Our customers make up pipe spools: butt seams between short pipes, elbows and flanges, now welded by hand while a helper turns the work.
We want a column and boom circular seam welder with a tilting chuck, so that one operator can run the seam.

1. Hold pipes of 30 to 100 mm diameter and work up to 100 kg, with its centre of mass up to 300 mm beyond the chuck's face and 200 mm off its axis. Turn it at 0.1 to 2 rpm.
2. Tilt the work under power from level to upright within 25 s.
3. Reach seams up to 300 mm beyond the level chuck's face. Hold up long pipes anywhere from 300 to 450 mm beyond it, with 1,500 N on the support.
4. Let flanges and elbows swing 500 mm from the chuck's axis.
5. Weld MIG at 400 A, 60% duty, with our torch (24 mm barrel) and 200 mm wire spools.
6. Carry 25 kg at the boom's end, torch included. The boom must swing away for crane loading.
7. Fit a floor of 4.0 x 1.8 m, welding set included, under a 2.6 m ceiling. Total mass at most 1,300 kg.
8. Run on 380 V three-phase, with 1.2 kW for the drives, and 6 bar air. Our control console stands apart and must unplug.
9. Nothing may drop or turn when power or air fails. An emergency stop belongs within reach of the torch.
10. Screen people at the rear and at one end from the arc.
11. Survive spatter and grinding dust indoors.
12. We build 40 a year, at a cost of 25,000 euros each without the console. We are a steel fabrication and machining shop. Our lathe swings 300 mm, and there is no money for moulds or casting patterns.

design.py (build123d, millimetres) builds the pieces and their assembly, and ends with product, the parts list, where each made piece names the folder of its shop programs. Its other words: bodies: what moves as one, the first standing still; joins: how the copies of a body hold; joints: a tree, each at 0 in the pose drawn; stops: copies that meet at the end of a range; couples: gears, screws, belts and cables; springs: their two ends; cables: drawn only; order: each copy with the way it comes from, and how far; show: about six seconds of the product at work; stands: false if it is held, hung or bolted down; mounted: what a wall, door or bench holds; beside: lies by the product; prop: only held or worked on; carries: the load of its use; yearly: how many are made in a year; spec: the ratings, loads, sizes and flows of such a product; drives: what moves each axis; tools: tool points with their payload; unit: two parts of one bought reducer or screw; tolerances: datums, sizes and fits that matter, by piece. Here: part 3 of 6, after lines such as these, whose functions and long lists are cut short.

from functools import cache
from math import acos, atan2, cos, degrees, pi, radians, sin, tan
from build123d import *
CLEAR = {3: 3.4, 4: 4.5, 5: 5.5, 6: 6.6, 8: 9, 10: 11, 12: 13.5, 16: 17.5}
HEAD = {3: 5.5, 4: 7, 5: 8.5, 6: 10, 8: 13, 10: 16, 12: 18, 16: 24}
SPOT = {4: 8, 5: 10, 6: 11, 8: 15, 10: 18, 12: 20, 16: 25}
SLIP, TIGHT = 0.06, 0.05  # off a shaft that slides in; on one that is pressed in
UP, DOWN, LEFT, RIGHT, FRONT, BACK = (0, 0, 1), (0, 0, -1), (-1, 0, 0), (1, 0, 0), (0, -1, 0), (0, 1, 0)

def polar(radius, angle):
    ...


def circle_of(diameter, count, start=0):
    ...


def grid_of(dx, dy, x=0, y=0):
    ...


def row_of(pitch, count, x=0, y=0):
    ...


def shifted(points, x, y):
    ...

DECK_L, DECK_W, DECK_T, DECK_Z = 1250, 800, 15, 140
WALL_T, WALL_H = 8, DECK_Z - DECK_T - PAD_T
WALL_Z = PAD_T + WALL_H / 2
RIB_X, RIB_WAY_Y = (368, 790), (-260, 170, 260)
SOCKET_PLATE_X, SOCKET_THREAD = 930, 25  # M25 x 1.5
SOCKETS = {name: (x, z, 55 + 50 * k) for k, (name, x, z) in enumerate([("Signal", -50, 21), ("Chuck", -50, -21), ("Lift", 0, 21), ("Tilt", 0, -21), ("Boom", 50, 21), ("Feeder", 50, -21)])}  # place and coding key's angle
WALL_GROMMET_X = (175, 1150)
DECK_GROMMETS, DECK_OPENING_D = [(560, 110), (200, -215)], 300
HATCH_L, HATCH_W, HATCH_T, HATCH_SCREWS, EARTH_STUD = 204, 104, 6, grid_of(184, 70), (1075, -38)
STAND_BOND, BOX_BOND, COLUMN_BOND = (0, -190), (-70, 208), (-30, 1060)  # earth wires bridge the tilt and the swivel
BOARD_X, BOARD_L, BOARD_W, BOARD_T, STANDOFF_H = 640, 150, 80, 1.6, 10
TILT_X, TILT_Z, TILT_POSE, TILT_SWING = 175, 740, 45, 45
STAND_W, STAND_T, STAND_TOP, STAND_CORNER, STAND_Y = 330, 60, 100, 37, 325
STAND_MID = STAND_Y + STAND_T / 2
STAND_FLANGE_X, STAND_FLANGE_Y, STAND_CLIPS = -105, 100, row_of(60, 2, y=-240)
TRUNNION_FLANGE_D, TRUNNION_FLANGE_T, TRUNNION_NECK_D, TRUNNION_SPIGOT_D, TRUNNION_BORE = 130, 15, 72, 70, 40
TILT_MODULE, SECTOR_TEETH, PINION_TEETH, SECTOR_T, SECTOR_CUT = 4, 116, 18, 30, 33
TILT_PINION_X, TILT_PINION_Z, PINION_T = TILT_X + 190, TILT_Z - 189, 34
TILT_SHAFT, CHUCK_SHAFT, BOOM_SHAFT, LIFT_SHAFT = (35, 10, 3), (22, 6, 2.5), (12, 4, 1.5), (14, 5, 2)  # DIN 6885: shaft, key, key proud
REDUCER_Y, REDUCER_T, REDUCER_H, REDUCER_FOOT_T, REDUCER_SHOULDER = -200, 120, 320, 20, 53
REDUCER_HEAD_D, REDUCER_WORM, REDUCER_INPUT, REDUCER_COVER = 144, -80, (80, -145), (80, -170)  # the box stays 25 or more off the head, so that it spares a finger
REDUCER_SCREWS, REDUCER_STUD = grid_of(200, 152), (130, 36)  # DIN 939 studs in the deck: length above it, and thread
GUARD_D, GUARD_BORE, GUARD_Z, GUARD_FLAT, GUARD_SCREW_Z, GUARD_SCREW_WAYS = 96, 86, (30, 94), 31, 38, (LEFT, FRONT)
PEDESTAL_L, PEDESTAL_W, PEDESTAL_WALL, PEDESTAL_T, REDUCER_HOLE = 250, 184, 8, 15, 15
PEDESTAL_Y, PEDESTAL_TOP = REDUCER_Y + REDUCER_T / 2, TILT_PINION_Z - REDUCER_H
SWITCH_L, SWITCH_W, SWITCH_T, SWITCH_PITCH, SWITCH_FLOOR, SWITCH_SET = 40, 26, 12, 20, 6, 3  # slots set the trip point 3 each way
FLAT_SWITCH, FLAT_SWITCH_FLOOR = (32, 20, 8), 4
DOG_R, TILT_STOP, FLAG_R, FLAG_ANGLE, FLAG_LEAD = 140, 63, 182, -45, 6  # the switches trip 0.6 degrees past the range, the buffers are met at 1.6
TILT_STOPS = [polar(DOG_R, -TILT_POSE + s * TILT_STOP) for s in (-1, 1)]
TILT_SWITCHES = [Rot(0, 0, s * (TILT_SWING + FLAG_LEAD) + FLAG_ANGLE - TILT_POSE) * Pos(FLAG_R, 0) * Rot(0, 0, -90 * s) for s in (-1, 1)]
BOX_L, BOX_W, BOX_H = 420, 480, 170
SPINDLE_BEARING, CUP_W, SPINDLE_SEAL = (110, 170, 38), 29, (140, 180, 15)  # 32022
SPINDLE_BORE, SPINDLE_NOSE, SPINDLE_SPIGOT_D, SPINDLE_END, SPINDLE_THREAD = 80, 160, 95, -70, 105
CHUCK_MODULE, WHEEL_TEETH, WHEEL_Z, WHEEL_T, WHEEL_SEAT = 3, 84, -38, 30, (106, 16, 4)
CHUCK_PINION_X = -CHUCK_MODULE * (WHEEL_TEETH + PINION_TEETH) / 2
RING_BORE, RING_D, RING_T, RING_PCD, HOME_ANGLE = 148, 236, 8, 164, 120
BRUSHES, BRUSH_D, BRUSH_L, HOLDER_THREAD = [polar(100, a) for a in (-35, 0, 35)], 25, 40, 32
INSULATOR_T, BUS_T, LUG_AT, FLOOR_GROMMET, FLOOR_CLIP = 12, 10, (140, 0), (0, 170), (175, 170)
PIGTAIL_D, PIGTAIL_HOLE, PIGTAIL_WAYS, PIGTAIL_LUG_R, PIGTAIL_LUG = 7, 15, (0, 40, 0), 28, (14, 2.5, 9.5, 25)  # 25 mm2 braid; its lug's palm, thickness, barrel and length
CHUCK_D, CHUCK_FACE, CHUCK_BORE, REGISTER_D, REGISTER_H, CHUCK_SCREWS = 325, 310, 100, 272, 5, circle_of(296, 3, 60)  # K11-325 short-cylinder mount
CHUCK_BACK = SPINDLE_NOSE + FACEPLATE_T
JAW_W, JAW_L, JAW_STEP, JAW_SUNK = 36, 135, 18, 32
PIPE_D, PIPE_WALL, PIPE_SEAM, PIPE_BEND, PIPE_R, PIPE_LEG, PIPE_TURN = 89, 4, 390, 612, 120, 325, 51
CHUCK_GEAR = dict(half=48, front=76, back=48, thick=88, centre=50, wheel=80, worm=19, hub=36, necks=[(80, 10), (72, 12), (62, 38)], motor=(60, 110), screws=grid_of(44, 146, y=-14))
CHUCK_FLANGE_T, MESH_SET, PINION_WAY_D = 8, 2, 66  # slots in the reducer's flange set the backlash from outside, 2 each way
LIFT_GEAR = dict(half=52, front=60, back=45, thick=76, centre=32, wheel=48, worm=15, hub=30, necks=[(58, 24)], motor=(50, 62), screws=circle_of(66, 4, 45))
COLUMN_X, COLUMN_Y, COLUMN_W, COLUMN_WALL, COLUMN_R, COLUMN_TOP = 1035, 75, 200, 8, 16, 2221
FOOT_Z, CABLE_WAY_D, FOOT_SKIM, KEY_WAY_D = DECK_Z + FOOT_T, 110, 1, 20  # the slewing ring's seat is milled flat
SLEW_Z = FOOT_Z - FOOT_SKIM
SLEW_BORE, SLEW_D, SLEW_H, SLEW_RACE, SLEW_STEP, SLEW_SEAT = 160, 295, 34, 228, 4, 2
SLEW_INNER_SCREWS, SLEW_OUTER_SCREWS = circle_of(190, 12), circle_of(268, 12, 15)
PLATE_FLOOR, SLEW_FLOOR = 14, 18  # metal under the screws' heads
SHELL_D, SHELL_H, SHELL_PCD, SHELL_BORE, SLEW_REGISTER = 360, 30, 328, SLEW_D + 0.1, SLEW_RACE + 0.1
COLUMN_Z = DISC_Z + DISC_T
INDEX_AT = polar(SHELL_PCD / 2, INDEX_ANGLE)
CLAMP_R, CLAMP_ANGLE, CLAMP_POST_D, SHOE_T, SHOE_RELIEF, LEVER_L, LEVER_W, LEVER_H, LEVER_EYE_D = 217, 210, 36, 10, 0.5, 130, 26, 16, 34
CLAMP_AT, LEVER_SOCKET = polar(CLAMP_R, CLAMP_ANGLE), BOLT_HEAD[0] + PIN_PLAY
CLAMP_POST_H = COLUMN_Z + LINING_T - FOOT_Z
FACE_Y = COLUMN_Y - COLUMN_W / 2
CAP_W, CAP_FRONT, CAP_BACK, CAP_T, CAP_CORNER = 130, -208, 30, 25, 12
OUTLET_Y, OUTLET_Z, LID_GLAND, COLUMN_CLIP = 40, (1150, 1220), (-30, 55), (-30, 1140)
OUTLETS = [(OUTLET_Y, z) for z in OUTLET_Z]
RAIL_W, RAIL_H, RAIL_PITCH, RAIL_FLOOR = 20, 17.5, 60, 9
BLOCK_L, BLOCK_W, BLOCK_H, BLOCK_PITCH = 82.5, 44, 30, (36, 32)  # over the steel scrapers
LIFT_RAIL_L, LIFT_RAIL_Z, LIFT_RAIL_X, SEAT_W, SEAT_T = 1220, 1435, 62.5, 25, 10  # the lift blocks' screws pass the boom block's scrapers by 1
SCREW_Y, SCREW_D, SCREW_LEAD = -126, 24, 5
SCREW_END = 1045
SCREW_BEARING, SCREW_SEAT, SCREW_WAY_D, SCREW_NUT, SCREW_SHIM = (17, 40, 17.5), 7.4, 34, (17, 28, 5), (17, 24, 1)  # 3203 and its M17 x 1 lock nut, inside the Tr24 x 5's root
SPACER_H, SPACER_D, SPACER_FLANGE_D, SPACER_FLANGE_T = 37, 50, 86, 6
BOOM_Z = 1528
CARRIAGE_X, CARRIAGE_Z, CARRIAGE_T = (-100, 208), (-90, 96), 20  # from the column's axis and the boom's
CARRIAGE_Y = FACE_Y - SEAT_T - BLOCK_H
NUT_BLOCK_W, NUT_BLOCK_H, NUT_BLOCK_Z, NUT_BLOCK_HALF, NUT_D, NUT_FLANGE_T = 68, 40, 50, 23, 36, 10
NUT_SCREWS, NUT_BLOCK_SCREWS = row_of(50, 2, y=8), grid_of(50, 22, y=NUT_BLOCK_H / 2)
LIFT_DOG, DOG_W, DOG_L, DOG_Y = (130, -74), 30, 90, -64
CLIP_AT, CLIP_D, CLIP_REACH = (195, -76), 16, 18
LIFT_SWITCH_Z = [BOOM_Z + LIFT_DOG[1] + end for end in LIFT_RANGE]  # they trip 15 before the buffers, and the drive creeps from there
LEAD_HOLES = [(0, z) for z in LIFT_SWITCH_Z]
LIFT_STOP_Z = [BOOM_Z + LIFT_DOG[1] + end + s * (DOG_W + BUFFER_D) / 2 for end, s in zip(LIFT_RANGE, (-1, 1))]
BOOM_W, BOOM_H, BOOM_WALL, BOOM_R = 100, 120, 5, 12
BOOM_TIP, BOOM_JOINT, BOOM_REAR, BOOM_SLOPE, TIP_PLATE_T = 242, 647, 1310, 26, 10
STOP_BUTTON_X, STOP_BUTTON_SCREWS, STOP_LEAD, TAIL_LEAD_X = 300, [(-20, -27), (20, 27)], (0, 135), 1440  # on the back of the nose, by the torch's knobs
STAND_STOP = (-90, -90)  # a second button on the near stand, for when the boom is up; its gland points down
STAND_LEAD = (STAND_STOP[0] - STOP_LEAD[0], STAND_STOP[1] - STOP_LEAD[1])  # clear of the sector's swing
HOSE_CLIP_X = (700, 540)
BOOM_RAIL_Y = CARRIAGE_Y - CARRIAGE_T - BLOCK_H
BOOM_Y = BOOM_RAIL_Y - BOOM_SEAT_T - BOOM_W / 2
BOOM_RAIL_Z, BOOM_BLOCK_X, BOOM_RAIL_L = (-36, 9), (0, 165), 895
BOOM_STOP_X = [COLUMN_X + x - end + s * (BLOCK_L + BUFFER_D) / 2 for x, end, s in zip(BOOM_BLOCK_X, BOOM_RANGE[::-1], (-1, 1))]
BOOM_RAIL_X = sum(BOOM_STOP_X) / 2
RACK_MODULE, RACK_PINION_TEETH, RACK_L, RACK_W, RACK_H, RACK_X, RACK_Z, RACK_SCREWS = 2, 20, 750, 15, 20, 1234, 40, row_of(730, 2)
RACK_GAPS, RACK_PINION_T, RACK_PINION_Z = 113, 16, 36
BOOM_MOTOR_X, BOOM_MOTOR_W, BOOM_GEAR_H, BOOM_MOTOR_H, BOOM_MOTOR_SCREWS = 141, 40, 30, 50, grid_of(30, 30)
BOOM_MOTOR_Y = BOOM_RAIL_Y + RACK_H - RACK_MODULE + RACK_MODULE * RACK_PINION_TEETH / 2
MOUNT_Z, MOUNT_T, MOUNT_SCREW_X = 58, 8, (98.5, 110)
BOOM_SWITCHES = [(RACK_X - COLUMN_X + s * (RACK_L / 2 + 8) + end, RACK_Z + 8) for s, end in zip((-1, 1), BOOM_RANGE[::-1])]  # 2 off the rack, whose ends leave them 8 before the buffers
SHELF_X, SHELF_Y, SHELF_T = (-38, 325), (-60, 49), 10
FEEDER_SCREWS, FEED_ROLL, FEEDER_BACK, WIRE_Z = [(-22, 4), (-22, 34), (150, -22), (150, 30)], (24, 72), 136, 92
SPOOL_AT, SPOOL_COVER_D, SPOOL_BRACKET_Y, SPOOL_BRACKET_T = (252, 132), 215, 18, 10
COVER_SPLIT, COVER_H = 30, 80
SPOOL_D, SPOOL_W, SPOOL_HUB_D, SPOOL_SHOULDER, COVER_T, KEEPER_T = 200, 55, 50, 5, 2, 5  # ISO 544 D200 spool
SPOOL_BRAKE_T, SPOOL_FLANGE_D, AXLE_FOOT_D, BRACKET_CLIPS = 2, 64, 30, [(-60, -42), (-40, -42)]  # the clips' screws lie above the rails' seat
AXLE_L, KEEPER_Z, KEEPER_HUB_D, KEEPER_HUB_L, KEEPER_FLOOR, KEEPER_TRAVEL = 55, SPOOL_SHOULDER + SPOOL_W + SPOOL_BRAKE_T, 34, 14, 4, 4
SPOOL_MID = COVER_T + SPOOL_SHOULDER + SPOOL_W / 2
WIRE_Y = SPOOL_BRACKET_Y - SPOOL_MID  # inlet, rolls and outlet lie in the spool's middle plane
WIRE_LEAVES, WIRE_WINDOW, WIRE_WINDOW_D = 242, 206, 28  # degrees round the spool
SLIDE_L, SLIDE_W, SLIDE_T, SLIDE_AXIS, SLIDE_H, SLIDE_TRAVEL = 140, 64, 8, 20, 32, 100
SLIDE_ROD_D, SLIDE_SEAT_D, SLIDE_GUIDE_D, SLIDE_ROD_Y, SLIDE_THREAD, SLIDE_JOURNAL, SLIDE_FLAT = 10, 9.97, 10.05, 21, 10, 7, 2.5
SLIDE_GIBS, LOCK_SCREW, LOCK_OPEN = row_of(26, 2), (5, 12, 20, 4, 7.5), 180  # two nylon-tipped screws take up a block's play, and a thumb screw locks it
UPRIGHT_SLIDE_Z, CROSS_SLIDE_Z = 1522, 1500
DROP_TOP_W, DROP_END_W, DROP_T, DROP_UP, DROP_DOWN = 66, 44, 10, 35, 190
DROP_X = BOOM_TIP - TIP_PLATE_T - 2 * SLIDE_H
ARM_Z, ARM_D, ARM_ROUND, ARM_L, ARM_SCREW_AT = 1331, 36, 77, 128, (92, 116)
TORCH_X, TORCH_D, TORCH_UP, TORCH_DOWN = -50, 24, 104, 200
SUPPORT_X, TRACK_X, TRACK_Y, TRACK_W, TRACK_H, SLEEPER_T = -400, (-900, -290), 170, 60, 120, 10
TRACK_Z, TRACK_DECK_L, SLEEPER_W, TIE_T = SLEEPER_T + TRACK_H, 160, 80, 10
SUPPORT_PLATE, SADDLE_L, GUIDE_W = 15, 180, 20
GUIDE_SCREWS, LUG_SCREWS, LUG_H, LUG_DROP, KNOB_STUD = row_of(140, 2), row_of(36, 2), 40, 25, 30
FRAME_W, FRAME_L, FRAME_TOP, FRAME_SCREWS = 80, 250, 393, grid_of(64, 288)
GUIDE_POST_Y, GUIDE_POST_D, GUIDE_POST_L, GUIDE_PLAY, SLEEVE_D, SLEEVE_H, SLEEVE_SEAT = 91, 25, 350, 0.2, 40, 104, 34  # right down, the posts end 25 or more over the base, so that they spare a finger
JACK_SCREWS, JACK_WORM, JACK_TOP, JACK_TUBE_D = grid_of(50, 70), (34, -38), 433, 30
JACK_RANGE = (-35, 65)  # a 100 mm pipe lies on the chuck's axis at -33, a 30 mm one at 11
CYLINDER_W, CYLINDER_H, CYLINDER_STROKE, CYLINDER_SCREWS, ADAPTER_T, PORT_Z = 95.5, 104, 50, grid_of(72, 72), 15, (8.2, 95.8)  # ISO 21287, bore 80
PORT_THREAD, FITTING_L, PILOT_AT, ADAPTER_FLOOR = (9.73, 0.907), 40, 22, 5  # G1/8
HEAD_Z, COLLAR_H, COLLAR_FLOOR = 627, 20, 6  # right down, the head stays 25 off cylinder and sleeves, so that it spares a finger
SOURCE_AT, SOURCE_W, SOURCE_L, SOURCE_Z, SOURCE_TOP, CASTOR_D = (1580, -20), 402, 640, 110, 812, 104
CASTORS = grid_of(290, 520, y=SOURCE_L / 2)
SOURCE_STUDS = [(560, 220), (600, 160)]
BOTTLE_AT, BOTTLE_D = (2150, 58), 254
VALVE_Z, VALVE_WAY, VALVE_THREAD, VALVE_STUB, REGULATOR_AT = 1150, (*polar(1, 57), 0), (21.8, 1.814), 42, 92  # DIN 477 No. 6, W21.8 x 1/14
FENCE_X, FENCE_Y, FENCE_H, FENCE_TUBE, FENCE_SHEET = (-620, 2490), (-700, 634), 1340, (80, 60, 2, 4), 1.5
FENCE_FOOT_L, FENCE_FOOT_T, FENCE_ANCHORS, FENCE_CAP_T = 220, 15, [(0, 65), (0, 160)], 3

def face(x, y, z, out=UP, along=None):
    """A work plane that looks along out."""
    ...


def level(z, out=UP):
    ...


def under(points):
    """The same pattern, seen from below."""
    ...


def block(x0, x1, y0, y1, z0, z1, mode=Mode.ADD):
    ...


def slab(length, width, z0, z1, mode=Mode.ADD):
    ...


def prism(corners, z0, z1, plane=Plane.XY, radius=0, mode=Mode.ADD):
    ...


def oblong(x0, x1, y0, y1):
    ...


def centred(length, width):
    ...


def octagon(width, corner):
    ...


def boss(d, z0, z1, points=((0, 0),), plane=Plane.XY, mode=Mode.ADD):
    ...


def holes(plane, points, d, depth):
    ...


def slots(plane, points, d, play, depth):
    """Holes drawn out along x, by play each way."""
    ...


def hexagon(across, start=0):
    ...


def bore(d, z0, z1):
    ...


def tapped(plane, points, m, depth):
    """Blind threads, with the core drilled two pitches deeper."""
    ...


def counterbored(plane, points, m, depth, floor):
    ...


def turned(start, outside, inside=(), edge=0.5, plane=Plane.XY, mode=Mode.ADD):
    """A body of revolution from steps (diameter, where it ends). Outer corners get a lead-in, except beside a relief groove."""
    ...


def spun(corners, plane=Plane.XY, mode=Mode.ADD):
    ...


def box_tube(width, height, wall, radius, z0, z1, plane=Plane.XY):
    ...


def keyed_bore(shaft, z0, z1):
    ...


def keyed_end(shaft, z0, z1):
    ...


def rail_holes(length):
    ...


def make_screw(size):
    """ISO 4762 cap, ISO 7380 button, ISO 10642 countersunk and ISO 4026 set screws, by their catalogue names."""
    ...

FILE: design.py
def make_bearing_inner(d, outside, width):
    """With its two rows of rolling elements."""
    section = (outside - d) / 2
    with BuildPart() as ring:
        turned(0, [(d + 0.5 * section, 2), (d + 0.6 * section, width - 2), (d + 0.5 * section, width)], [(d, width)], edge=0)
        for z in (3, width / 2 + 1):
            boss(section / 2 - 0.1, z, z + width / 2 - 4, circle_of(d + section, int(4.5 * (d + section) / section)))
    return ring.part


def make_spindle_bearing_cup():
    with BuildPart() as cup:
        spun([(76, 0), (SPINDLE_BEARING[1] / 2, 0), (SPINDLE_BEARING[1] / 2, CUP_W), (83, CUP_W)])
    return cup.part


def make_spindle_bearing_cone():
    r, width = SPINDLE_BEARING[0] / 2, SPINDLE_BEARING[2]
    with BuildPart() as cone:
        spun([(r, 0), (65, 0), (72.4, 30), (75, 30), (75, width), (r, width)])
        with PolarLocations(74.15, 26), Locations(Location((0, 0, 16), (0, 13.57, 0))):
            Cylinder(5.5, 24)
    return cone.part


def make_slewing_outer_ring():
    with BuildPart() as ring:
        turned(0, [(SLEW_D, SLEW_H - SLEW_STEP)], [(SLEW_RACE + 0.2, SLEW_H - SLEW_STEP)])
        with Locations((0, 0, SLEW_H / 2)):
            Torus(SLEW_RACE / 2, 7.05, mode=Mode.SUBTRACT)
        holes(level(0, DOWN), SLEW_OUTER_SCREWS, 10, 22)
        port = face(0, SLEW_D / 2, SHELL_H / 2, BACK)
        holes(port, [(0, 0)], 6, 8)
        holes(port, [(0, 0)], 3, (SLEW_D - SLEW_RACE) / 2)
    return ring.part


def make_slewing_inner_ring():
    with BuildPart() as ring:
        turned(SLEW_STEP, [(SLEW_RACE, SLEW_H)], [(SLEW_BORE, SLEW_H)])
        with Locations((0, 0, SLEW_H / 2)):
            Torus(SLEW_RACE / 2, 7)  # the row of balls
        counterbored(level(SLEW_STEP, DOWN), SLEW_INNER_SCREWS, 10, SLEW_H - SLEW_STEP, SLEW_FLOOR)
    return ring.part


def rail_section(play):
    w, waist = RAIL_W / 2 + play, 7.3 + play
    side = [(w, -play), (w, 8), (waist, 10), (waist, 12), (w, 14), (w, RAIL_H - 1 + play), (w - 1, RAIL_H + play)]
    return side + [(-y, z) for y, z in side[::-1]]


def make_profile_rail(length):
    with BuildPart() as rail:
        prism(rail_section(0), -length / 2, length / 2, Plane.YZ)
        holes(level(RAIL_H), rail_holes(length), 6, RAIL_H)
        holes(level(RAIL_H), rail_holes(length), 9.5, RAIL_H - RAIL_FLOOR)
    return rail.part


def make_rail_block():
    with BuildPart() as runner:
        slab(50.5, BLOCK_W, 4.6, BLOCK_H)
        slab(BLOCK_L, BLOCK_W - 1.4, 4.6, BLOCK_H - 1.3)
        prism(rail_section(0.1), -BLOCK_L, BLOCK_L, Plane.YZ, mode=Mode.SUBTRACT)
        holes(level(BLOCK_H), grid_of(*BLOCK_PITCH), 5, 6.5)
    return runner.part


def worm_plane(gear):
    """On the worm's axis, looking toward the motor."""
    return face(0, -gear["centre"], gear["thick"] / 2, LEFT)


def motor_face(gear):
    return gear["half"] + sum(length for _, length in gear["necks"])


def worm_case(gear):
    half, thick, axis = gear["half"], gear["thick"], worm_plane(gear)
    prism(oblong(-half, half, -gear["front"], gear["back"]), 0, thick, radius=4)
    start = half
    for d, length in gear["necks"]:
        boss(d, start, start + length, plane=axis)
        start += length
    bore(gear["hub"] + 0.1, 0, thick - 4)
    bore(gear["wheel"] + 6, thick / 2 - 16, thick / 2 + 16)
    turned(6 - half, [(gear["worm"] + 0.1, 20 - half), (gear["worm"] + 8, half - 20), (gear["worm"] + 0.1, half), (gear["necks"][-1][0] - 12, start)], edge=0, plane=axis, mode=Mode.SUBTRACT)


def make_chuck_reducer_case():
    ears = [y for _, y in CHUCK_GEAR["screws"]]
    with BuildPart() as case:
        prism(oblong(-36, 36, min(ears) - 10, max(ears) + 10), 0, CHUCK_FLANGE_T, radius=8)
        worm_case(CHUCK_GEAR)
        slots(level(CHUCK_FLANGE_T), CHUCK_GEAR["screws"], CLEAR[8], MESH_SET, CHUCK_FLANGE_T)
    return case.part


def make_lift_reducer_case():
    """With the motor's square flange and its four screws, and an oil plug."""
    axis, end, width = worm_plane(LIFT_GEAR), motor_face(LIFT_GEAR), LIFT_GEAR["motor"][0]
    with BuildPart() as case:
        prism(centred(width + 10, width + 10), end - 8, end, axis, radius=5)
        boss(HEAD[4], end, end + 4, grid_of(width, width), axis)
        boss(12, LIFT_GEAR["thick"] / 2, LIFT_GEAR["thick"] - 2, [(-LIFT_GEAR["half"] - 8, -LIFT_GEAR["centre"])])
        worm_case(LIFT_GEAR)
        holes(level(0, DOWN), LIFT_GEAR["screws"], 5, 10)
    return case.part


def worm_wheel(gear):
    middle = gear["thick"] / 2
    turned(0.5, [(gear["hub"], middle - 10), (2 * gear["centre"] - gear["worm"] - 0.4, middle + 10), (gear["hub"], gear["thick"] - 4.1)], edge=0)
    boss(gear["hub"] + 8, middle - 15.9, middle + 15.9)


def make_lift_worm_wheel():
    with BuildPart() as wheel:
        worm_wheel(LIFT_GEAR)
        keyed_bore(LIFT_SHAFT, 0, LIFT_GEAR["thick"])
    return wheel.part


def make_chuck_worm_wheel():
    shoulder = BOX_H / 2 + WHEEL_Z - (PINION_T - WHEEL_T) / 2
    with BuildPart() as wheel:
        worm_wheel(CHUCK_GEAR)
        boss(30, -shoulder, 1)
        keyed_end(CHUCK_SHAFT, 1.5 - shoulder - PINION_T, 1 - shoulder)
        bore(8, -shoulder - PINION_T, 22 - shoulder - PINION_T)
    return wheel.part


def make_worm(gear):
    """With the coupling, or the planet carrier, that its motor turns."""
    with BuildPart() as worm:
        turned(6.1 - gear["half"], [(gear["worm"], gear["half"] + 0.1), (gear["necks"][-1][0] - 14, motor_face(gear) - 1)], [(0, motor_face(gear) - 14), (8.1, motor_face(gear) - 1)])
    return worm.part


def make_servo_stator(width, length):
    """Housing and windings, then the cover over brake and encoder, with one socket for all."""
    with BuildPart() as stator:
        prism(octagon(width, width / 7), 0, length)
        boss(2 * width, 0.62 * length, 0.62 * length + 1, mode=Mode.SUBTRACT)
        boss(width - 3, 0, length)
        boss(14, 0, width / 2 + 10, plane=face(0, 0, length - 9, RIGHT))
        turned(0, [(8.1, 5), (width / 2 + 1, 0.6 * length), (8.1, 0.68 * length), (0.7 * width, length - 4)], edge=0, mode=Mode.SUBTRACT)
    return stator.part


def make_servo_rotor(width, length):
    with BuildPart() as rotor:
        turned(-12, [(8, 5.1), (width / 2, 0.6 * length - 0.1), (8, 0.72 * length), (0.6 * width, 0.72 * length + 3), (8, length - 7), (0.5 * width, length - 6)], edge=0)
    return rotor.part


def make_boom_gear_case():
    with BuildPart() as case:
        prism(octagon(BOOM_MOTOR_W, 3), 0, BOOM_GEAR_H)
        boss(22, -2, 0)
        turned(-2, [(15.1, 6), (30, BOOM_GEAR_H)], edge=0, mode=Mode.SUBTRACT)
        holes(level(0, DOWN), BOOM_MOTOR_SCREWS, 4, 10)
    return case.part


def make_boom_gear_output():
    end = RACK_PINION_Z - MOUNT_Z - MOUNT_T
    with BuildPart() as output:
        turned(end + RACK_PINION_T, [(15, 6.1), (29, BOOM_GEAR_H - 0.1)], [(0, BOOM_GEAR_H - 13), (8.1, BOOM_GEAR_H - 0.1)], edge=0)
        keyed_end(BOOM_SHAFT, end + 1.5, end + RACK_PINION_T + 1)
        tapped(level(end + 0.5, DOWN), [(0, 0)], 4, 10)
    return output.part


def make_tilt_reducer_case():
    """The output's axis is z, and the front face lies on z = 0."""
    middle, foot = -REDUCER_T / 2, REDUCER_FOOT_T - REDUCER_H
    with BuildPart() as case:
        boss(REDUCER_HEAD_D, -REDUCER_T, 0)
        prism([(-105, foot), (125, foot), (125, -130), (92, 24), (2 - REDUCER_HEAD_D / 2, 0)], -REDUCER_T, 0)
        block(-PEDESTAL_L / 2, PEDESTAL_L / 2, -REDUCER_H, foot, middle - PEDESTAL_W / 2, middle + PEDESTAL_W / 2)
        turned(-1, [(GUARD_BORE - 0.1, REDUCER_SHOULDER - 8)])
        boss(70, 0, 8, [REDUCER_COVER])
        turned(-REDUCER_T, [(45.1, middle - 26), (REDUCER_HEAD_D - 14, middle + 26), (45.1, REDUCER_SHOULDER)], edge=0, mode=Mode.SUBTRACT)
        turned(-68, [(36.1, -50), (48, 35), (36.1, 62), (100, 95), (36.1, 104)], edge=0, plane=face(0, REDUCER_WORM, middle, RIGHT), mode=Mode.SUBTRACT)
        boss(34.1, -REDUCER_T, -4, [REDUCER_INPUT], mode=Mode.SUBTRACT)
        prism(oblong(-82, 112, foot + 4, -176), 8 - REDUCER_T, -8, radius=8, mode=Mode.SUBTRACT)  # oil sump
        block(-70, 30, -180, REDUCER_WORM - 22, 8 - REDUCER_T, -8, Mode.SUBTRACT)
        holes(face(0, foot, middle, BACK), REDUCER_SCREWS, REDUCER_HOLE, REDUCER_FOOT_T)
    return case.part


def make_tilt_reducer_output():
    """The wheel is clamped between friction cones; the ring nut behind the case sets the torque at which it slips."""
    middle, end = -REDUCER_T / 2, REDUCER_SHOULDER + PINION_T - 0.5
    with BuildPart() as output:
        turned(-REDUCER_T - 6, [(64, -REDUCER_T - 0.5), (45, middle - 25.9), (80, middle - 15), (-2 * REDUCER_WORM - 36.4, middle + 15), (80, middle + 25.9), (45, REDUCER_SHOULDER)])
        holes(level(-REDUCER_T - 6, DOWN), circle_of(54, 4), 5, 4)
        keyed_end(TILT_SHAFT, REDUCER_SHOULDER, end)
        holes(level(end), [(0, 0)], 12, 28)
    return output.part


def make_tilt_reducer_worm():
    with BuildPart() as worm:
        turned(-67.9, [(36, REDUCER_INPUT[0] - 12), (2 * (REDUCER_WORM - REDUCER_INPUT[1]) - 34.4, REDUCER_INPUT[0] + 12), (36, 103.9)])
    return worm.part


def make_tilt_motor_stator():
    """IEC 80 B14, with brake and encoder behind the fan cowl."""
    with BuildPart() as motor:
        turned(0, [(120, 24), (138, 170), (156, 237), (120, 280), (58, 308)], [(34.1, 30), (81, 160), (20.1, 175), (140, 230), (20.1, 244), (104, 272), (20.1, 300), (0, 308)], edge=3)
        with Locations((0, 0, 98)), PolarLocations(72, 19, 45, 285):
            Box(12, 3, 136)
        prism(oblong(60, 124, -49, 49), 35, 133, radius=6)
    return motor.part


def make_tilt_motor_rotor():
    with BuildPart() as rotor:
        turned(4.1 - REDUCER_T, [(34, 30.1), (80, 159.9), (20, 195), (125, 201), (20, 254), (96, 262), (20, 298)])
    return rotor.part


def jaw_section(play):
    w = JAW_W / 2 + play
    side = [(w, -JAW_SUNK - play), (w, -22 + play), (w - 6, -22 + play), (w - 6, -12 - play), (w, -12 - play), (w, 3 * JAW_STEP)]
    return side + [(-y, z) for y, z in side[::-1]]


def make_chuck_body():
    """Its face lies on z = 0."""
    back = CHUCK_BACK - CHUCK_FACE
    with BuildPart() as body:
        turned(back, [(CHUCK_D, 0)], [(REGISTER_D, back + REGISTER_H + 1), (CHUCK_BORE, -3), (170, 0)], edge=1)
        turned(-75, [(270, -JAW_SUNK)], [(130, -JAW_SUNK)], edge=0, mode=Mode.SUBTRACT)
        for angle in (0, 120, 240):
            prism(jaw_section(0.05), 0, CHUCK_D, Plane.YZ.rotated((0, 0, angle)), mode=Mode.SUBTRACT)
        wrench = Plane.YZ.rotated((0, 0, 80)).offset(CHUCK_D / 2)  # the key square
        holes(wrench, [(0, -80)], 36, 4)
        prism(shifted(centred(17, 17), 0, -80), -22, 0, wrench, mode=Mode.SUBTRACT)
        holes(level(back, DOWN), CHUCK_SCREWS, 16, 28)
    return body.part


def make_chuck_jaw():
    """The gripping face lies on x = 0."""
    with BuildPart() as jaw:
        prism(jaw_section(0), 0, JAW_L, Plane.YZ)
        for k in (1, 2):
            block(k * JAW_L / 3, JAW_L, -JAW_W, JAW_W, (3 - k) * JAW_STEP, 3 * JAW_STEP, Mode.SUBTRACT)
        for side in (-1, 1):
            prism([(0, side * 5), (10, side * JAW_W / 2), (0, side * JAW_W / 2)], -JAW_SUNK, 3 * JAW_STEP, mode=Mode.SUBTRACT)
    return jaw.part


def make_workpiece():
    """A stub, a pipe, an elbow and a collared leg, tacked together."""
    outside, inside, leg = PIPE_D, PIPE_D - 2 * PIPE_WALL, face(PIPE_R, 0, PIPE_BEND + PIPE_R, RIGHT)
    with BuildPart() as pipe:
        turned(SPINDLE_NOSE + 10, [(outside, PIPE_SEAM - 22), (outside + 10, PIPE_SEAM - 14), (outside, PIPE_SEAM - 1.5), (outside - 3, PIPE_SEAM + 1.5), (outside, PIPE_BEND - 3), (outside - 3, PIPE_BEND)], [(inside, PIPE_BEND)], edge=0)
        with BuildSketch(level(PIPE_BEND)):
            Circle(outside / 2)
            Circle(inside / 2, mode=Mode.SUBTRACT)
        revolve(axis=Axis((PIPE_R, 0, PIPE_BEND), BACK), revolution_arc=90)
        turned(0, [(outside - 3, 3), (outside, PIPE_LEG - 10), (112, PIPE_LEG)], [(inside, PIPE_LEG)], edge=0, plane=leg)
    return pipe.part


def make_limit_switch():
    with BuildPart() as switch:
        prism(centred(SWITCH_L, SWITCH_W), 0, SWITCH_T, radius=2)
        slots(level(SWITCH_T), row_of(SWITCH_PITCH, 2), CLEAR[4], SWITCH_SET, SWITCH_T)
        slots(level(SWITCH_T), row_of(SWITCH_PITCH, 2), SPOT[4], SWITCH_SET, SWITCH_T - SWITCH_FLOOR)
    return switch.part


def make_boom_limit_switch():
    length, width, height = FLAT_SWITCH
    with BuildPart() as switch:
        prism(centred(length, width), 0, height, radius=2)
        counterbored(level(height), row_of(SWITCH_PITCH, 2), 4, height, FLAT_SWITCH_FLOOR)
    return switch.part


def make_home_switch():
    with BuildPart() as switch:
        turned(-14, [(12, BOX_H / 2 + WHEEL_Z - RING_T - 6)])
        prism(circle_of(19.6, 6), -4, 0)
    return switch.part


def make_stop_button_box():
    with BuildPart() as station:
        prism(centred(68, 68), 0, 53, radius=5)
        turned(33, [(24, 59)], edge=2, plane=face(0, 0, 13.5, BACK))  # M20 gland
        counterbored(level(53), STOP_BUTTON_SCREWS, 4, 53, SWITCH_FLOOR)
    return station.part


def make_stop_button():
    with BuildPart() as button:
        turned(53, [(29.5, 73), (40, 92)], edge=3)
    return button.part


def make_socket(coding):
    """Each has its second key at another angle, so that it takes its own plug only."""
    with BuildPart() as socket:
        turned(-20, [(SOCKET_THREAD, 0), (26, 24)], [(0, 10), (21, 24)])
        prism(circle_of(34, 6), 0, 5)
        with Locations(Rot(0, 0, 0), Rot(0, 0, coding)):
            block(-1, 1, 9, 11, 10, 22)
    return socket.part


def make_cable_bush(hole, inside):
    with BuildPart() as bush:
        turned(-10, [(hole + 0.6, 0), (hole + 6, 2)], [(inside, 2)])
    return bush.part


def make_post_cap():
    width, depth, wall, radius = FENCE_TUBE
    with BuildPart() as cap:
        prism(centred(width, depth), 0, FENCE_CAP_T, radius=radius)
        box_tube(width - 2 * wall + 0.6, depth - 2 * wall + 0.6, 3, radius, -15, 0)
    return cap.part


def make_cable_gland():
    with BuildPart() as gland:
        turned(-8, [(16, 0), (15.2, 5.5), (21.2, 20), (18, 25)])
        prism(circle_of(21.9, 6), 0, 3.5)
        bore(10, -8, 25)
    return gland.part


def make_cable_clip():
    """Its screw stands on the origin, and the bundle runs along y."""
    loop = face(-CLIP_REACH, 0, CLIP_D / 2 + 2, BACK)
    with BuildPart() as clip:
        block(-CLIP_REACH, 7.5, -7.5, 7.5, 0, 2)
        turned(-7.5, [(CLIP_D + 3.6, 7.5)], [(CLIP_D, 7.5)], edge=0, plane=loop)
        bore(6.4, 0, 2)
    return clip.part


def make_air_coupling():
    with BuildPart() as coupling:
        turned(-22, [(14, -TIE_T), (16, 0), (15, 16)], [(8, 16)])
        prism(circle_of(21.9, 6), 0, 6)
        bore(8, 0, 6)
    return coupling.part


def make_standoff():
    with BuildPart() as standoff:
        turned(0, [(6.49, STANDOFF_H)], edge=0.44)
        prism(circle_of(6.35, 6, 30), 0, STANDOFF_H, mode=Mode.INTERSECT)
        turned(-6, [(3, -0.75), (2.35, 0), (3, 1)], edge=0.3)
        bore(3, STANDOFF_H - 6, STANDOFF_H)
    return standoff.part


def make_cable_lug():
    with BuildPart() as lug:
        block(-10, 22, -10, 10, 0, 4)
        boss(17, 20, 42, plane=face(0, 0, 8.5, RIGHT))
        bore(8.4, 0, 4)
    return lug.part


def make_brush_lug():
    palm, thickness, barrel, length = PIGTAIL_LUG
    with BuildPart() as lug:
        boss(palm, 0, thickness)
        block(0, length - 12, -palm / 2, palm / 2, 0, thickness)
        boss(barrel, length - 14, length, plane=face(0, 0, barrel / 2 + 0.2, RIGHT))
        bore(6.4, 0, thickness)
    return lug.part


def make_earth_terminal():
    with BuildPart() as terminal:
        boss(12, 0, 0.8)
        block(0, 11, -1.7, 1.7, 0, 0.8)
        boss(4, 10.2, 21.5, plane=face(0, 0, 2.2, RIGHT))
        bore(6.4, 0, 0.8)
    return terminal.part


def make_nut(m, across, height):
    with BuildPart() as nut:
        prism(hexagon(across), 0, height)
        bore(m, 0, height)
    return nut.part


def make_lift_screw():
    """Its bearing stands on z = 0, with a shim ring between that and the shoulder."""
    top = CAP_T - SCREW_SEAT + SPACER_H
    with BuildPart() as screw:
        turned(SCREW_END - COLUMN_TOP - SCREW_SEAT, [(SCREW_D, -SCREW_SHIM[2]), (SCREW_BEARING[0], SCREW_BEARING[2] + 8), (LIFT_SHAFT[0], top + 60)])
        with BuildSketch(face(LIFT_SHAFT[0] / 2 + LIFT_SHAFT[2], 0, top + 30, RIGHT, UP)):
            SlotOverall(32, LIFT_SHAFT[1])
        extrude(amount=-LIFT_SHAFT[1], mode=Mode.SUBTRACT)
    return screw.part


def make_lift_key():
    with BuildPart() as key:
        with BuildSketch():
            SlotOverall(32, LIFT_SHAFT[1])
        extrude(amount=LIFT_SHAFT[1])
        chamfer(key.edges().filter_by(Axis.Z, reverse=True), 0.3)
    return key.part


def make_lift_nut():
    with BuildPart() as nut:
        turned(-1, [(NUT_D - SLIP, NUT_BLOCK_H)])
        prism(centred(NUT_BLOCK_W - 4, NUT_D + 6), -NUT_FLANGE_T, 0, radius=6)
        bore(SCREW_D + 0.1, -NUT_FLANGE_T, NUT_BLOCK_H)
        holes(level(0), NUT_SCREWS, CLEAR[6], NUT_FLANGE_T)
        holes(level(0), under(NUT_SCREWS), 5, NUT_FLANGE_T)
    return nut.part


def make_safety_nut():
    """It trails 3 mm under the lift nut on two pins, and takes the load if that wears through."""
    top = -NUT_FLANGE_T - 3
    with BuildPart() as nut:
        boss(NUT_D, top - 20, top)
        block(-30, 30, -14, 0, top - 20, top)
        boss(5, top, -2, under(NUT_SCREWS))
        bore(SCREW_D + 0.1, top - 20, top)
    return nut.part


def make_feeder():
    """The wire runs straight through: a bell mouth, a guide tube on each side of the rolls, and the hose's nipple."""
    wire, floor = face(0, WIRE_Y, WIRE_Z, RIGHT), -WIRE_Y - 6.5
    with BuildPart() as feeder:
        prism([(-36, 0), (56, 0), (54, 124), (30, 150), (-38, 105)], -45, 50, Plane.XZ)
        prism([(50, 0), (FEEDER_BACK, 0), (FEEDER_BACK, 152), (40, 146)], -45, 34, Plane.XZ)
        block(130, 162, -34, 45, 0, 8)
        prism([(-26, 10), (46, 10), (46, 116), (26, 138), (-26, 100)], floor, 50, Plane.XZ, radius=8, mode=Mode.SUBTRACT)
        prism([(-27, 36), (47, 36), (47, 42), (6, 42), (-2, 96), (10, 122), (2, 126), (-12, 98), (-8, 42), (-27, 42)], 5, 47, Plane.XZ)  # pressure arm
        boss(22, 5, 48, [(FEED_ROLL[0], WIRE_Z + 11.6)], Plane.XZ)
        turned(-60, [(18, -46), (26, -36), (6, FEED_ROLL[0] - 14)], plane=wire)
        boss(6, FEED_ROLL[0] + 14, 50, plane=wire)
        boss(14, FEEDER_BACK - 1, FEEDER_BACK + 8, plane=wire)
        spun([(0, -60), (1, -60), (1, FEEDER_BACK), (6, FEEDER_BACK + 8), (0, FEEDER_BACK + 8)], wire, Mode.SUBTRACT)
        boss(20, 135, 158, [(20, 10)])  # pressure knob
        boss(10.1, 0, floor, [FEED_ROLL], Plane.XZ, Mode.SUBTRACT)
        boss(40.2, -25.1, 0.1, [FEED_ROLL], Plane.XZ, Mode.SUBTRACT)
        counterbored(level(160), FEEDER_SCREWS, 6, 160, 8)
    return feeder.part


def make_feed_roll():
    with BuildPart() as roll:
        turned(-25, [(40, 0), (10, -WIRE_Y - 6), (39, -WIRE_Y + 6), (26, 40), (39, 48), (14, 52)])
    return roll.part


def make_wire_spool():
    with BuildPart() as spool:
        turned(0, [(SPOOL_D, 4), (SPOOL_D - 20, SPOOL_W - 4), (SPOOL_D, SPOOL_W)], [(SPOOL_HUB_D + 0.5, SPOOL_W)])
    return spool.part


def wire_window():
    holes(face(*polar(SPOOL_COVER_D / 2 + 5, WIRE_WINDOW), SPOOL_MID, (*polar(1, WIRE_WINDOW), 0), UP), [(0, 0)], WIRE_WINDOW_D, 15)


def make_spool_cover():
    with BuildPart() as dish:
        turned(0, [(SPOOL_COVER_D, 18), (SPOOL_COVER_D + 8, COVER_SPLIT)], [(AXLE_FOOT_D + 0.2, COVER_T), (SPOOL_COVER_D - 2 * COVER_T, COVER_SPLIT)])
        wire_window()
    return dish.part


def make_spool_lid():
    with BuildPart() as lid:
        turned(COVER_SPLIT - 6, [(SPOOL_COVER_D - 2 * COVER_T, COVER_SPLIT), (SPOOL_COVER_D + 4, COVER_SPLIT + 22), (SPOOL_COVER_D, COVER_H)], [(SPOOL_COVER_D - 4 * COVER_T, COVER_H - COVER_T), (0, COVER_H)])
        wire_window()
    return lid.part


def make_torch():
    r = TORCH_D / 2
    with BuildPart() as torch:
        spun([(1, -TORCH_DOWN), (7, -TORCH_DOWN), (9, 14 - TORCH_DOWN), (12.5, -152), (11.5, -151), (12.5, -150), (12.5, -112), (11.5, -111), (12.5, -110), (12.5, -88), (19, -86), (19, -46), (r, -40), (r, TORCH_UP), (1, TORCH_UP)])
    return torch.part

def make_jack_case():
    """Its mounting face lies on z = 0."""
    with BuildPart() as case:
        prism(oblong(-34, 34, -55, 70), -66, 0, radius=6)
        turned(-191, [(JACK_TUBE_D, -82), (56, -60), (JACK_TUBE_D, JACK_TOP + JACK_RANGE[0] - FRAME_TOP + SUPPORT_PLATE)])
        turned(-188, [(24.2, -82), (20.1, -50), (54, -26), (20.1, 70)], edge=0, mode=Mode.SUBTRACT)
        turned(-30, [(12.1, -15), (17, 15), (12.1, 34)], edge=0, plane=face(0, *JACK_WORM, LEFT), mode=Mode.SUBTRACT)
        holes(level(0), JACK_SCREWS, 8, 14)
    return case.part


def make_jack_screw():
    top = JACK_TOP - FRAME_TOP + SUPPORT_PLATE
    with BuildPart() as screw:
        turned(-88 - JACK_RANGE[1], [(24, -82 - JACK_RANGE[1]), (20, top)], edge=0)
        holes(level(top), [(0, 0)], 8, 16)
    return screw.part


def make_jack_handwheel():
    with BuildPart() as wheel:
        turned(-29, [(12, -14.9), (16, 14.9), (12, 38), (22, 44), (50, 54)], edge=1)
        boss(12, 40, 60, circle_of(56, 8), mode=Mode.SUBTRACT)
    return wheel.part


def make_air_cylinder():
    """The upper port has a tee, whose branch is the check valve's pilot."""
    side = face(CYLINDER_W / 2, 0, 0, RIGHT)
    with BuildPart() as barrel:
        prism(octagon(CYLINDER_W, 5), 0, CYLINDER_H)
        with PolarLocations(CYLINDER_W / 2, 4), Locations((0, -27), (0, -14), (0, 14), (0, 27)):
            Box(8, 6, 3 * CYLINDER_H, mode=Mode.SUBTRACT)
        turned(18, [(80, 38 + CYLINDER_STROKE), (20.1, CYLINDER_H)], edge=0, mode=Mode.SUBTRACT)
        boss(14, 0, FITTING_L, [(0, PORT_Z[1])], side)
        boss(9, PORT_Z[1] - 16, PORT_Z[1], [(CYLINDER_W / 2 + PILOT_AT, 0)])
        holes(side, [(0, PORT_Z[0])], PORT_THREAD[0], 9)
        holes(level(0, DOWN), CYLINDER_SCREWS, 10, 20)
    return barrel.part


def make_check_valve():
    with BuildPart() as valve:
        turned(-7, [(PORT_THREAD[0], 0), (14, FITTING_L)])
        prism(hexagon(15), 0, 30)
        boss(9, 0, 16, plane=face(0, 0, PILOT_AT, BACK))
    return valve.part


def make_piston_rod():
    top = HEAD_Z - JACK_TOP - ADAPTER_T
    with BuildPart() as rod:
        turned(18 + CYLINDER_STROKE, [(79.9, 38 + CYLINDER_STROKE), (20, top)])
        holes(level(top), [(0, 0)], 12, 20)
        for x in (-13.5, 8.5):  # spanner flats
            block(x, x + 5, -10, 10, top - 10, top, Mode.SUBTRACT)
    return rod.part


def make_ball_unit():
    with BuildPart() as unit:
        turned(-15, [(12, 0), (45, 22), (38, 26)], edge=1)
        with Locations((0, 0, 22)):
            Sphere(15)  # it rolls in its cup
    return unit.part


def make_star_knob():
    """DIN 6336; its hub's face lies on z = 0."""
    with BuildPart() as knob:
        with BuildSketch(level(17)) as star:
            Circle(25)
            with PolarLocations(28, 7):
                Circle(7.5, mode=Mode.SUBTRACT)
            fillet(star.vertices(), 3)
        extrude(amount=17)
        with Locations((0, 0, -11)):
            Sphere(45, mode=Mode.INTERSECT)
        fillet(knob.faces().sort_by(Axis.Z)[-1].edges(), 1.5)
        boss(18, 0, 17)
        bore(11, 0, 19)
    return knob.part


def make_star_knob_stud():
    with BuildPart() as stud:
        turned(-KNOB_STUD, [(10, 1)], edge=0.9)
        boss(11, 0, 19)
    return stud.part


def make_welding_source():
    half, front = SOURCE_W / 2, Plane.XZ
    with BuildPart() as source:
        block(-half, half, 0, SOURCE_L, SOURCE_Z, SOURCE_TOP)
        block(-half - 3, half + 3, -12, SOURCE_L + 3, SOURCE_TOP - 26, SOURCE_TOP)
        for x in (-half, half - 26):
            block(x, x + 26, -10, 0, SOURCE_Z, SOURCE_TOP)
        for x, z, d in ((-128, 732, 50), (100, 716, 80), (-128, 592, 62), (98, 592, 62)):
            turned(0, [(d, 6), (0.6 * d, 22)], edge=2, plane=face(x, 0, z, FRONT))
        prism(oblong(75, 140, 708, 724), 20, 34, front)
        for x in (-128, 98):  # the dials' grips
            prism(oblong(x - 18, x + 18, 587, 597), 20, 30, front)
        boss(30, 0, 20, SOURCE_STUDS, face(-half - 20, 0, 0, RIGHT))
        for x, y in CASTORS:
            for side in (-25, 21):
                prism([(y - 35, SOURCE_Z), (y - 30, 45), (y, 32), (y + 30, 45), (y + 35, SOURCE_Z)], x + side, x + side + 4, Plane.YZ)
            boss(12, x - 22, x + 22, [(y, CASTOR_D / 2)], Plane.YZ)
    return source.part


def make_source_panel():
    with BuildPart() as panel:
        block(-152, 112, 270, 478, 0, 6)
        block(-126, 96, 325, 474, 3, 6, Mode.SUBTRACT)
    return panel.part


def make_gas_cylinder():
    r, shoulder, collar = BOTTLE_D / 2, 889, 52
    with BuildPart() as bottle:
        with BuildSketch(Plane.XZ) as section:
            with BuildLine():
                Polyline((collar, 1005), (collar, 1125), (20, 1125), (20, 1218), (65, 1218), (65, 1236), (0, 1236), (0, 0), (r - 6, 0), (r, 6), (r, shoulder - 4), (r - 2, shoulder - 2), (r, shoulder))
                RadiusArc((r, shoulder), (collar, 1005), -r)
            make_face()
            fillet([v for v in section.vertices() if v.X > 30 and max(v.Y, v.Z) > 1100], 7)
        revolve(axis=Axis.Z)
        turned(0, [(VALVE_THREAD[0], VALVE_STUB)], plane=face(0, 0, VALVE_Z, VALVE_WAY, UP), edge=1)
    return bottle.part


def make_gas_regulator():
    """Along z from the cylinder's axis: union nut, stem and body, with a gauge each for pressure and flow; the hose's nipple points to -x."""
    across = face(0, 0, REGULATOR_AT, BACK, UP)
    with BuildPart() as regulator:
        prism(hexagon(30), VALVE_STUB - 13, VALVE_STUB + 8)
        bore(VALVE_THREAD[0], VALVE_STUB - 13, VALVE_STUB)
        boss(14, VALVE_STUB, REGULATOR_AT)
        turned(-18, [(44, 14), (30, 24)], edge=2, plane=across)
        for angle in (15, 80):
            boss(12, 0, 30, plane=face(0, 0, REGULATOR_AT, (sin(radians(angle)), 0, cos(radians(angle))), BACK))
            boss(50, -12, 12, [polar(52, angle)], across)
        boss(9, 0, 45, plane=face(0, 0, REGULATOR_AT, LEFT))
    return regulator.part


# Places

def at(x, y, z, out=UP, along=None):
    return face(x, y, z, out, along).location


def on(place, points, z=0):
    return [place * Pos(x, y, z) for x, y in points]


def below(place, points, z=0):
    return [place * Pos(x, y, z) * FLIP for x, y in points]


def screws(name, places):
    return [place * make_screw(SCREWS[name][0]) for place in places]


FLIP = Rot(180, 0, 0)
DECK_UNDER = Pos(0, 0, DECK_Z - DECK_T)
REAR_WALL = at(0, DECK_W / 2, WALL_Z, FRONT)
BOARD, SOCKET_PLATE = (REAR_WALL * Pos(x, 0, 0) for x in (BOARD_X, SOCKET_PLATE_X))
SOCKET_AT = {name: SOCKET_PLATE * Pos(x, z, -HATCH_T) * FLIP for name, (x, z, _) in SOCKETS.items()}
EARTH = REAR_WALL * Pos(*EARTH_STUD, WALL_T) * Rot(0, 0, 180)
STANDS = [at(TILT_X, -STAND_Y, TILT_Z, FRONT), at(TILT_X, STAND_Y, TILT_Z, BACK, LEFT)]
FEET = [Pos(TILT_X, s * STAND_MID, DECK_Z) for s in (-1, 1)]
BOX = Pos(TILT_X, 0, TILT_Z) * Rot(0, -TILT_POSE, 0)
TRUNNIONS = [BOX * at(0, -BOX_W / 2, 0, FRONT, DOWN), BOX * at(0, BOX_W / 2, 0, BACK, DOWN)]
SECTOR = TRUNNIONS[0] * Pos(0, 0, TRUNNION_FLANGE_T)
PEDESTAL = Pos(TILT_PINION_X, PEDESTAL_Y, DECK_Z)
REDUCER = at(TILT_PINION_X, REDUCER_Y, TILT_PINION_Z, FRONT)
MESH_ANGLE = degrees(atan2(TILT_PINION_Z - TILT_Z, TILT_PINION_X - TILT_X))
TILT_OUTPUT = REDUCER * Rot(0, 0, MESH_ANGLE + (180 + (MESH_ANGLE + TILT_POSE) * SECTOR_TEETH) / PINION_TEETH)
TILT_GUARD = REDUCER * Rot(0, 0, MESH_ANGLE + 180)
TILT_WORM = REDUCER * at(0, REDUCER_WORM, -REDUCER_T / 2, RIGHT)
TILT_MOTOR = REDUCER * at(*REDUCER_INPUT, -REDUCER_T, DOWN)
CHUCK_DRIVE = BOX * at(CHUCK_PINION_X, 0, -BOX_H / 2, DOWN)
CHUCK_WORM = CHUCK_DRIVE * worm_plane(CHUCK_GEAR).location
CHUCK_MOTOR = CHUCK_WORM * Pos(0, 0, motor_face(CHUCK_GEAR)) * Rot(0, 0, 180)
CHUCK_PINION = BOX * Pos(CHUCK_PINION_X, 0, WHEEL_Z - (PINION_T - WHEEL_T) / 2) * Rot(0, 0, 180 / PINION_TEETH)
BUS = BOX * Pos(0, 0, -BOX_H / 2 - INSULATOR_T - BUS_T)
PIGTAILS = [BUS * Pos(*brush) * Rot(0, 0, angle) for brush, angle in zip(BRUSHES, PIGTAIL_WAYS)]
JAWS = [BOX * Rot(0, 0, angle) * Pos(PIPE_D / 2, 0, CHUCK_FACE) for angle in (0, 120, 240)]
COLUMN = Pos(COLUMN_X, COLUMN_Y, 0)
COLUMN_SIDE = COLUMN * at(COLUMN_W / 2, 0, 0, RIGHT)
BONDS = [STANDS[1] * at(*STAND_BOND, STAND_T, UP, BACK), BOX * at(*BOX_BOND, -BOX_H / 2, DOWN), COLUMN_SIDE * at(*COLUMN_BOND, 0, UP, BACK)]
EARTH_RINGS = [EARTH, EARTH * Pos(0, 0, 0.8) * Rot(0, 0, 180), *BONDS]
CLAMP, INDEX = COLUMN * Pos(*CLAMP_AT, FOOT_Z + CLAMP_POST_H), COLUMN * Pos(*INDEX_AT, COLUMN_Z)
SHOE, LEVER = CLAMP * Rot(0, 0, CLAMP_ANGLE), CLAMP * Pos(0, 0, SHOE_T + 2.5)
GREASE_PORT = COLUMN * at(0, SLEW_D / 2, SLEW_Z + SHELL_H / 2, BACK)
LIFT_RAILS = [at(COLUMN_X + s * LIFT_RAIL_X, FACE_Y - SEAT_T, LIFT_RAIL_Z, FRONT, UP) for s in (-1, 1)]
LIFT_SCREW = COLUMN * Pos(0, SCREW_Y, COLUMN_TOP + SCREW_SEAT)
SPACER = COLUMN * Pos(0, SCREW_Y, COLUMN_TOP + CAP_T)
LIFT_DRIVE = SPACER * Pos(0, 0, SPACER_H)
LIFT_WORM = LIFT_DRIVE * worm_plane(LIFT_GEAR).location
LIFT_MOTOR = LIFT_WORM * Pos(0, 0, motor_face(LIFT_GEAR))
CARRIAGE = at(COLUMN_X, CARRIAGE_Y, BOOM_Z, FRONT)
LIFT_NUT = COLUMN * Pos(0, SCREW_Y, BOOM_Z + NUT_BLOCK_Z)
BOOM_DRIVE = Pos(COLUMN_X + BOOM_MOTOR_X, BOOM_MOTOR_Y, BOOM_Z + MOUNT_Z + MOUNT_T)
BOOM_MOTOR = BOOM_DRIVE * Pos(0, 0, BOOM_GEAR_H) * Rot(0, 0, 90)
PINION_PER_MM = degrees(2 / (RACK_MODULE * RACK_PINION_TEETH))
BOOM_OUTPUT = BOOM_DRIVE * Rot(0, 0, -90 - (COLUMN_X + BOOM_MOTOR_X - RACK_X) * PINION_PER_MM)
BOOM_PINION = BOOM_OUTPUT * Pos(0, 0, RACK_PINION_Z - MOUNT_Z - MOUNT_T)
BOOM_RAILS = [at(BOOM_RAIL_X, BOOM_RAIL_Y, BOOM_Z + z, BACK) for z in BOOM_RAIL_Z]
RACK = at(RACK_X, BOOM_RAIL_Y, BOOM_Z + RACK_Z, BACK)
SHELF = Pos(BOOM_REAR, BOOM_Y, BOOM_Z + BOOM_H / 2) * Rot(0, BOOM_SLOPE, 0) * Pos(0, 0, SHELF_T)
SPOOL = SHELF * at(SPOOL_AT[0], SPOOL_BRACKET_Y, SPOOL_AT[1], FRONT)
AXLE = SPOOL * Pos(0, 0, COVER_T)
KEEPER = AXLE * Pos(0, 0, KEEPER_Z)
STOP_STATION = at(STOP_BUTTON_X, BOOM_Y + BOOM_W / 2, BOOM_Z, BACK, UP)
STOP_STATIONS = [STOP_STATION, STANDS[0] * Pos(*STAND_STOP, STAND_T) * Rot(0, 0, 180)]
CLIPS = [CARRIAGE * Pos(*CLIP_AT, 0) * FLIP, BOX * at(*FLOOR_CLIP, -BOX_H / 2, DOWN, BACK), *[STANDS[1] * at(x, y, STAND_T, UP, (x, 0, 0)) for x, y in STAND_CLIPS],
         *[SPOOL * at(x, y, -SPOOL_BRACKET_T, DOWN, side) for (x, y), side in zip(BRACKET_CLIPS, (BACK, FRONT))], COLUMN_SIDE * at(*COLUMN_CLIP, 0, UP, LEFT),
         *[at(x, BOOM_Y + CLIP_REACH, BOOM_Z + BOOM_H / 2, UP, BACK) for x in HOSE_CLIP_X]]
ROLL = SHELF * at(FEED_ROLL[0], 0, FEED_ROLL[1], FRONT)
SLIDES = [at(BOOM_TIP - TIP_PLATE_T, BOOM_Y, UPRIGHT_SLIDE_Z, LEFT, UP), at(DROP_X + SLIDE_H, BOOM_Y, CROSS_SLIDE_Z, LEFT, FRONT)]
SLIDE_ENDS = [slide * at(s * SLIDE_L / 2, 0, 0, (s, 0, 0), (0, s, 0)) for slide in SLIDES for s in (-1, 1)]
SLIDE_SCREWS = [slide * at(0, 0, SLIDE_AXIS, RIGHT, UP) for slide in SLIDES]
SLIDE_BLOCKS = [SLIDES[0] * Pos(CROSS_SLIDE_Z - UPRIGHT_SLIDE_Z, 0, 0), SLIDES[1]]
LOCKS = [rider * at(0, SLIDE_ROD_Y + SLIDE_ROD_D / 2 + LOCK_SCREW[1], SLIDE_AXIS, BACK) for rider in SLIDE_BLOCKS]
DROP = at(DROP_X, BOOM_Y, CROSS_SLIDE_Z, LEFT, FRONT)
ARM = at(DROP_X - DROP_T, BOOM_Y, ARM_Z, LEFT, FRONT)
TORCH = Pos(TORCH_X, BOOM_Y, ARM_Z)
TILT_POSTS = below(STANDS[0], TILT_STOPS)
BUFFERS = on(COLUMN_SIDE, [(DOG_Y, z) for z in LIFT_STOP_Z]) + [at(x, BOOM_RAIL_Y, BOOM_Z + BOOM_RAIL_Z[0], BACK) for x in BOOM_STOP_X]
POSTS = BUFFERS + [SECTOR * Pos(*polar(FLAG_R, FLAG_ANGLE), SECTOR_T)]  # the last is the target of the tilt switches
SWITCHES = [STANDS[0] * place * FLIP for place in TILT_SWITCHES] + on(COLUMN_SIDE, [(DOG_Y, z) for z in LIFT_SWITCH_Z])
FLAT_SWITCHES = [place * Rot(0, 0, 90) for place in on(CARRIAGE, BOOM_SWITCHES, CARRIAGE_T)]
BUSHES = [*below(REAR_WALL, [(x, 0) for x in WALL_GROMMET_X]), *on(Pos(), DECK_GROMMETS, DECK_Z), *on(COLUMN_SIDE, OUTLETS),
          *below(BOX, [FLOOR_GROMMET], -BOX_H / 2), *[at(x, y, WALL_Z, LEFT) for x in RIB_X for y in RIB_WAY_Y]]
LEAD_BUSHES = [*on(COLUMN_SIDE, LEAD_HOLES), *on(STOP_STATION, [STOP_LEAD]), at(TAIL_LEAD_X, BOOM_Y, BOOM_Z - BOOM_H / 2, DOWN),
               *on(STOP_STATIONS[1], [STOP_LEAD]), *below(STANDS[0], [STAND_LEAD])]
SUPPORT = Pos(SUPPORT_X, 0, 0)
TIE = at(TRACK_X[1] + TIE_T, 0, TRACK_Z - TRACK_H / 2, LEFT)
SADDLE = SUPPORT * Pos(0, 0, TRACK_Z)
SADDLE_KNOB = SADDLE * at(0, -TRACK_Y - TRACK_W / 2 - KNOB_STUD, -LUG_DROP, FRONT)
JACK = SUPPORT * Pos(0, 0, FRAME_TOP - SUPPORT_PLATE)
HANDWHEEL = JACK * at(0, *JACK_WORM, LEFT)
CYLINDER = SUPPORT * Pos(0, 0, JACK_TOP + ADAPTER_T)
GUIDE_POSTS = [(0, -GUIDE_POST_Y), (0, GUIDE_POST_Y)]
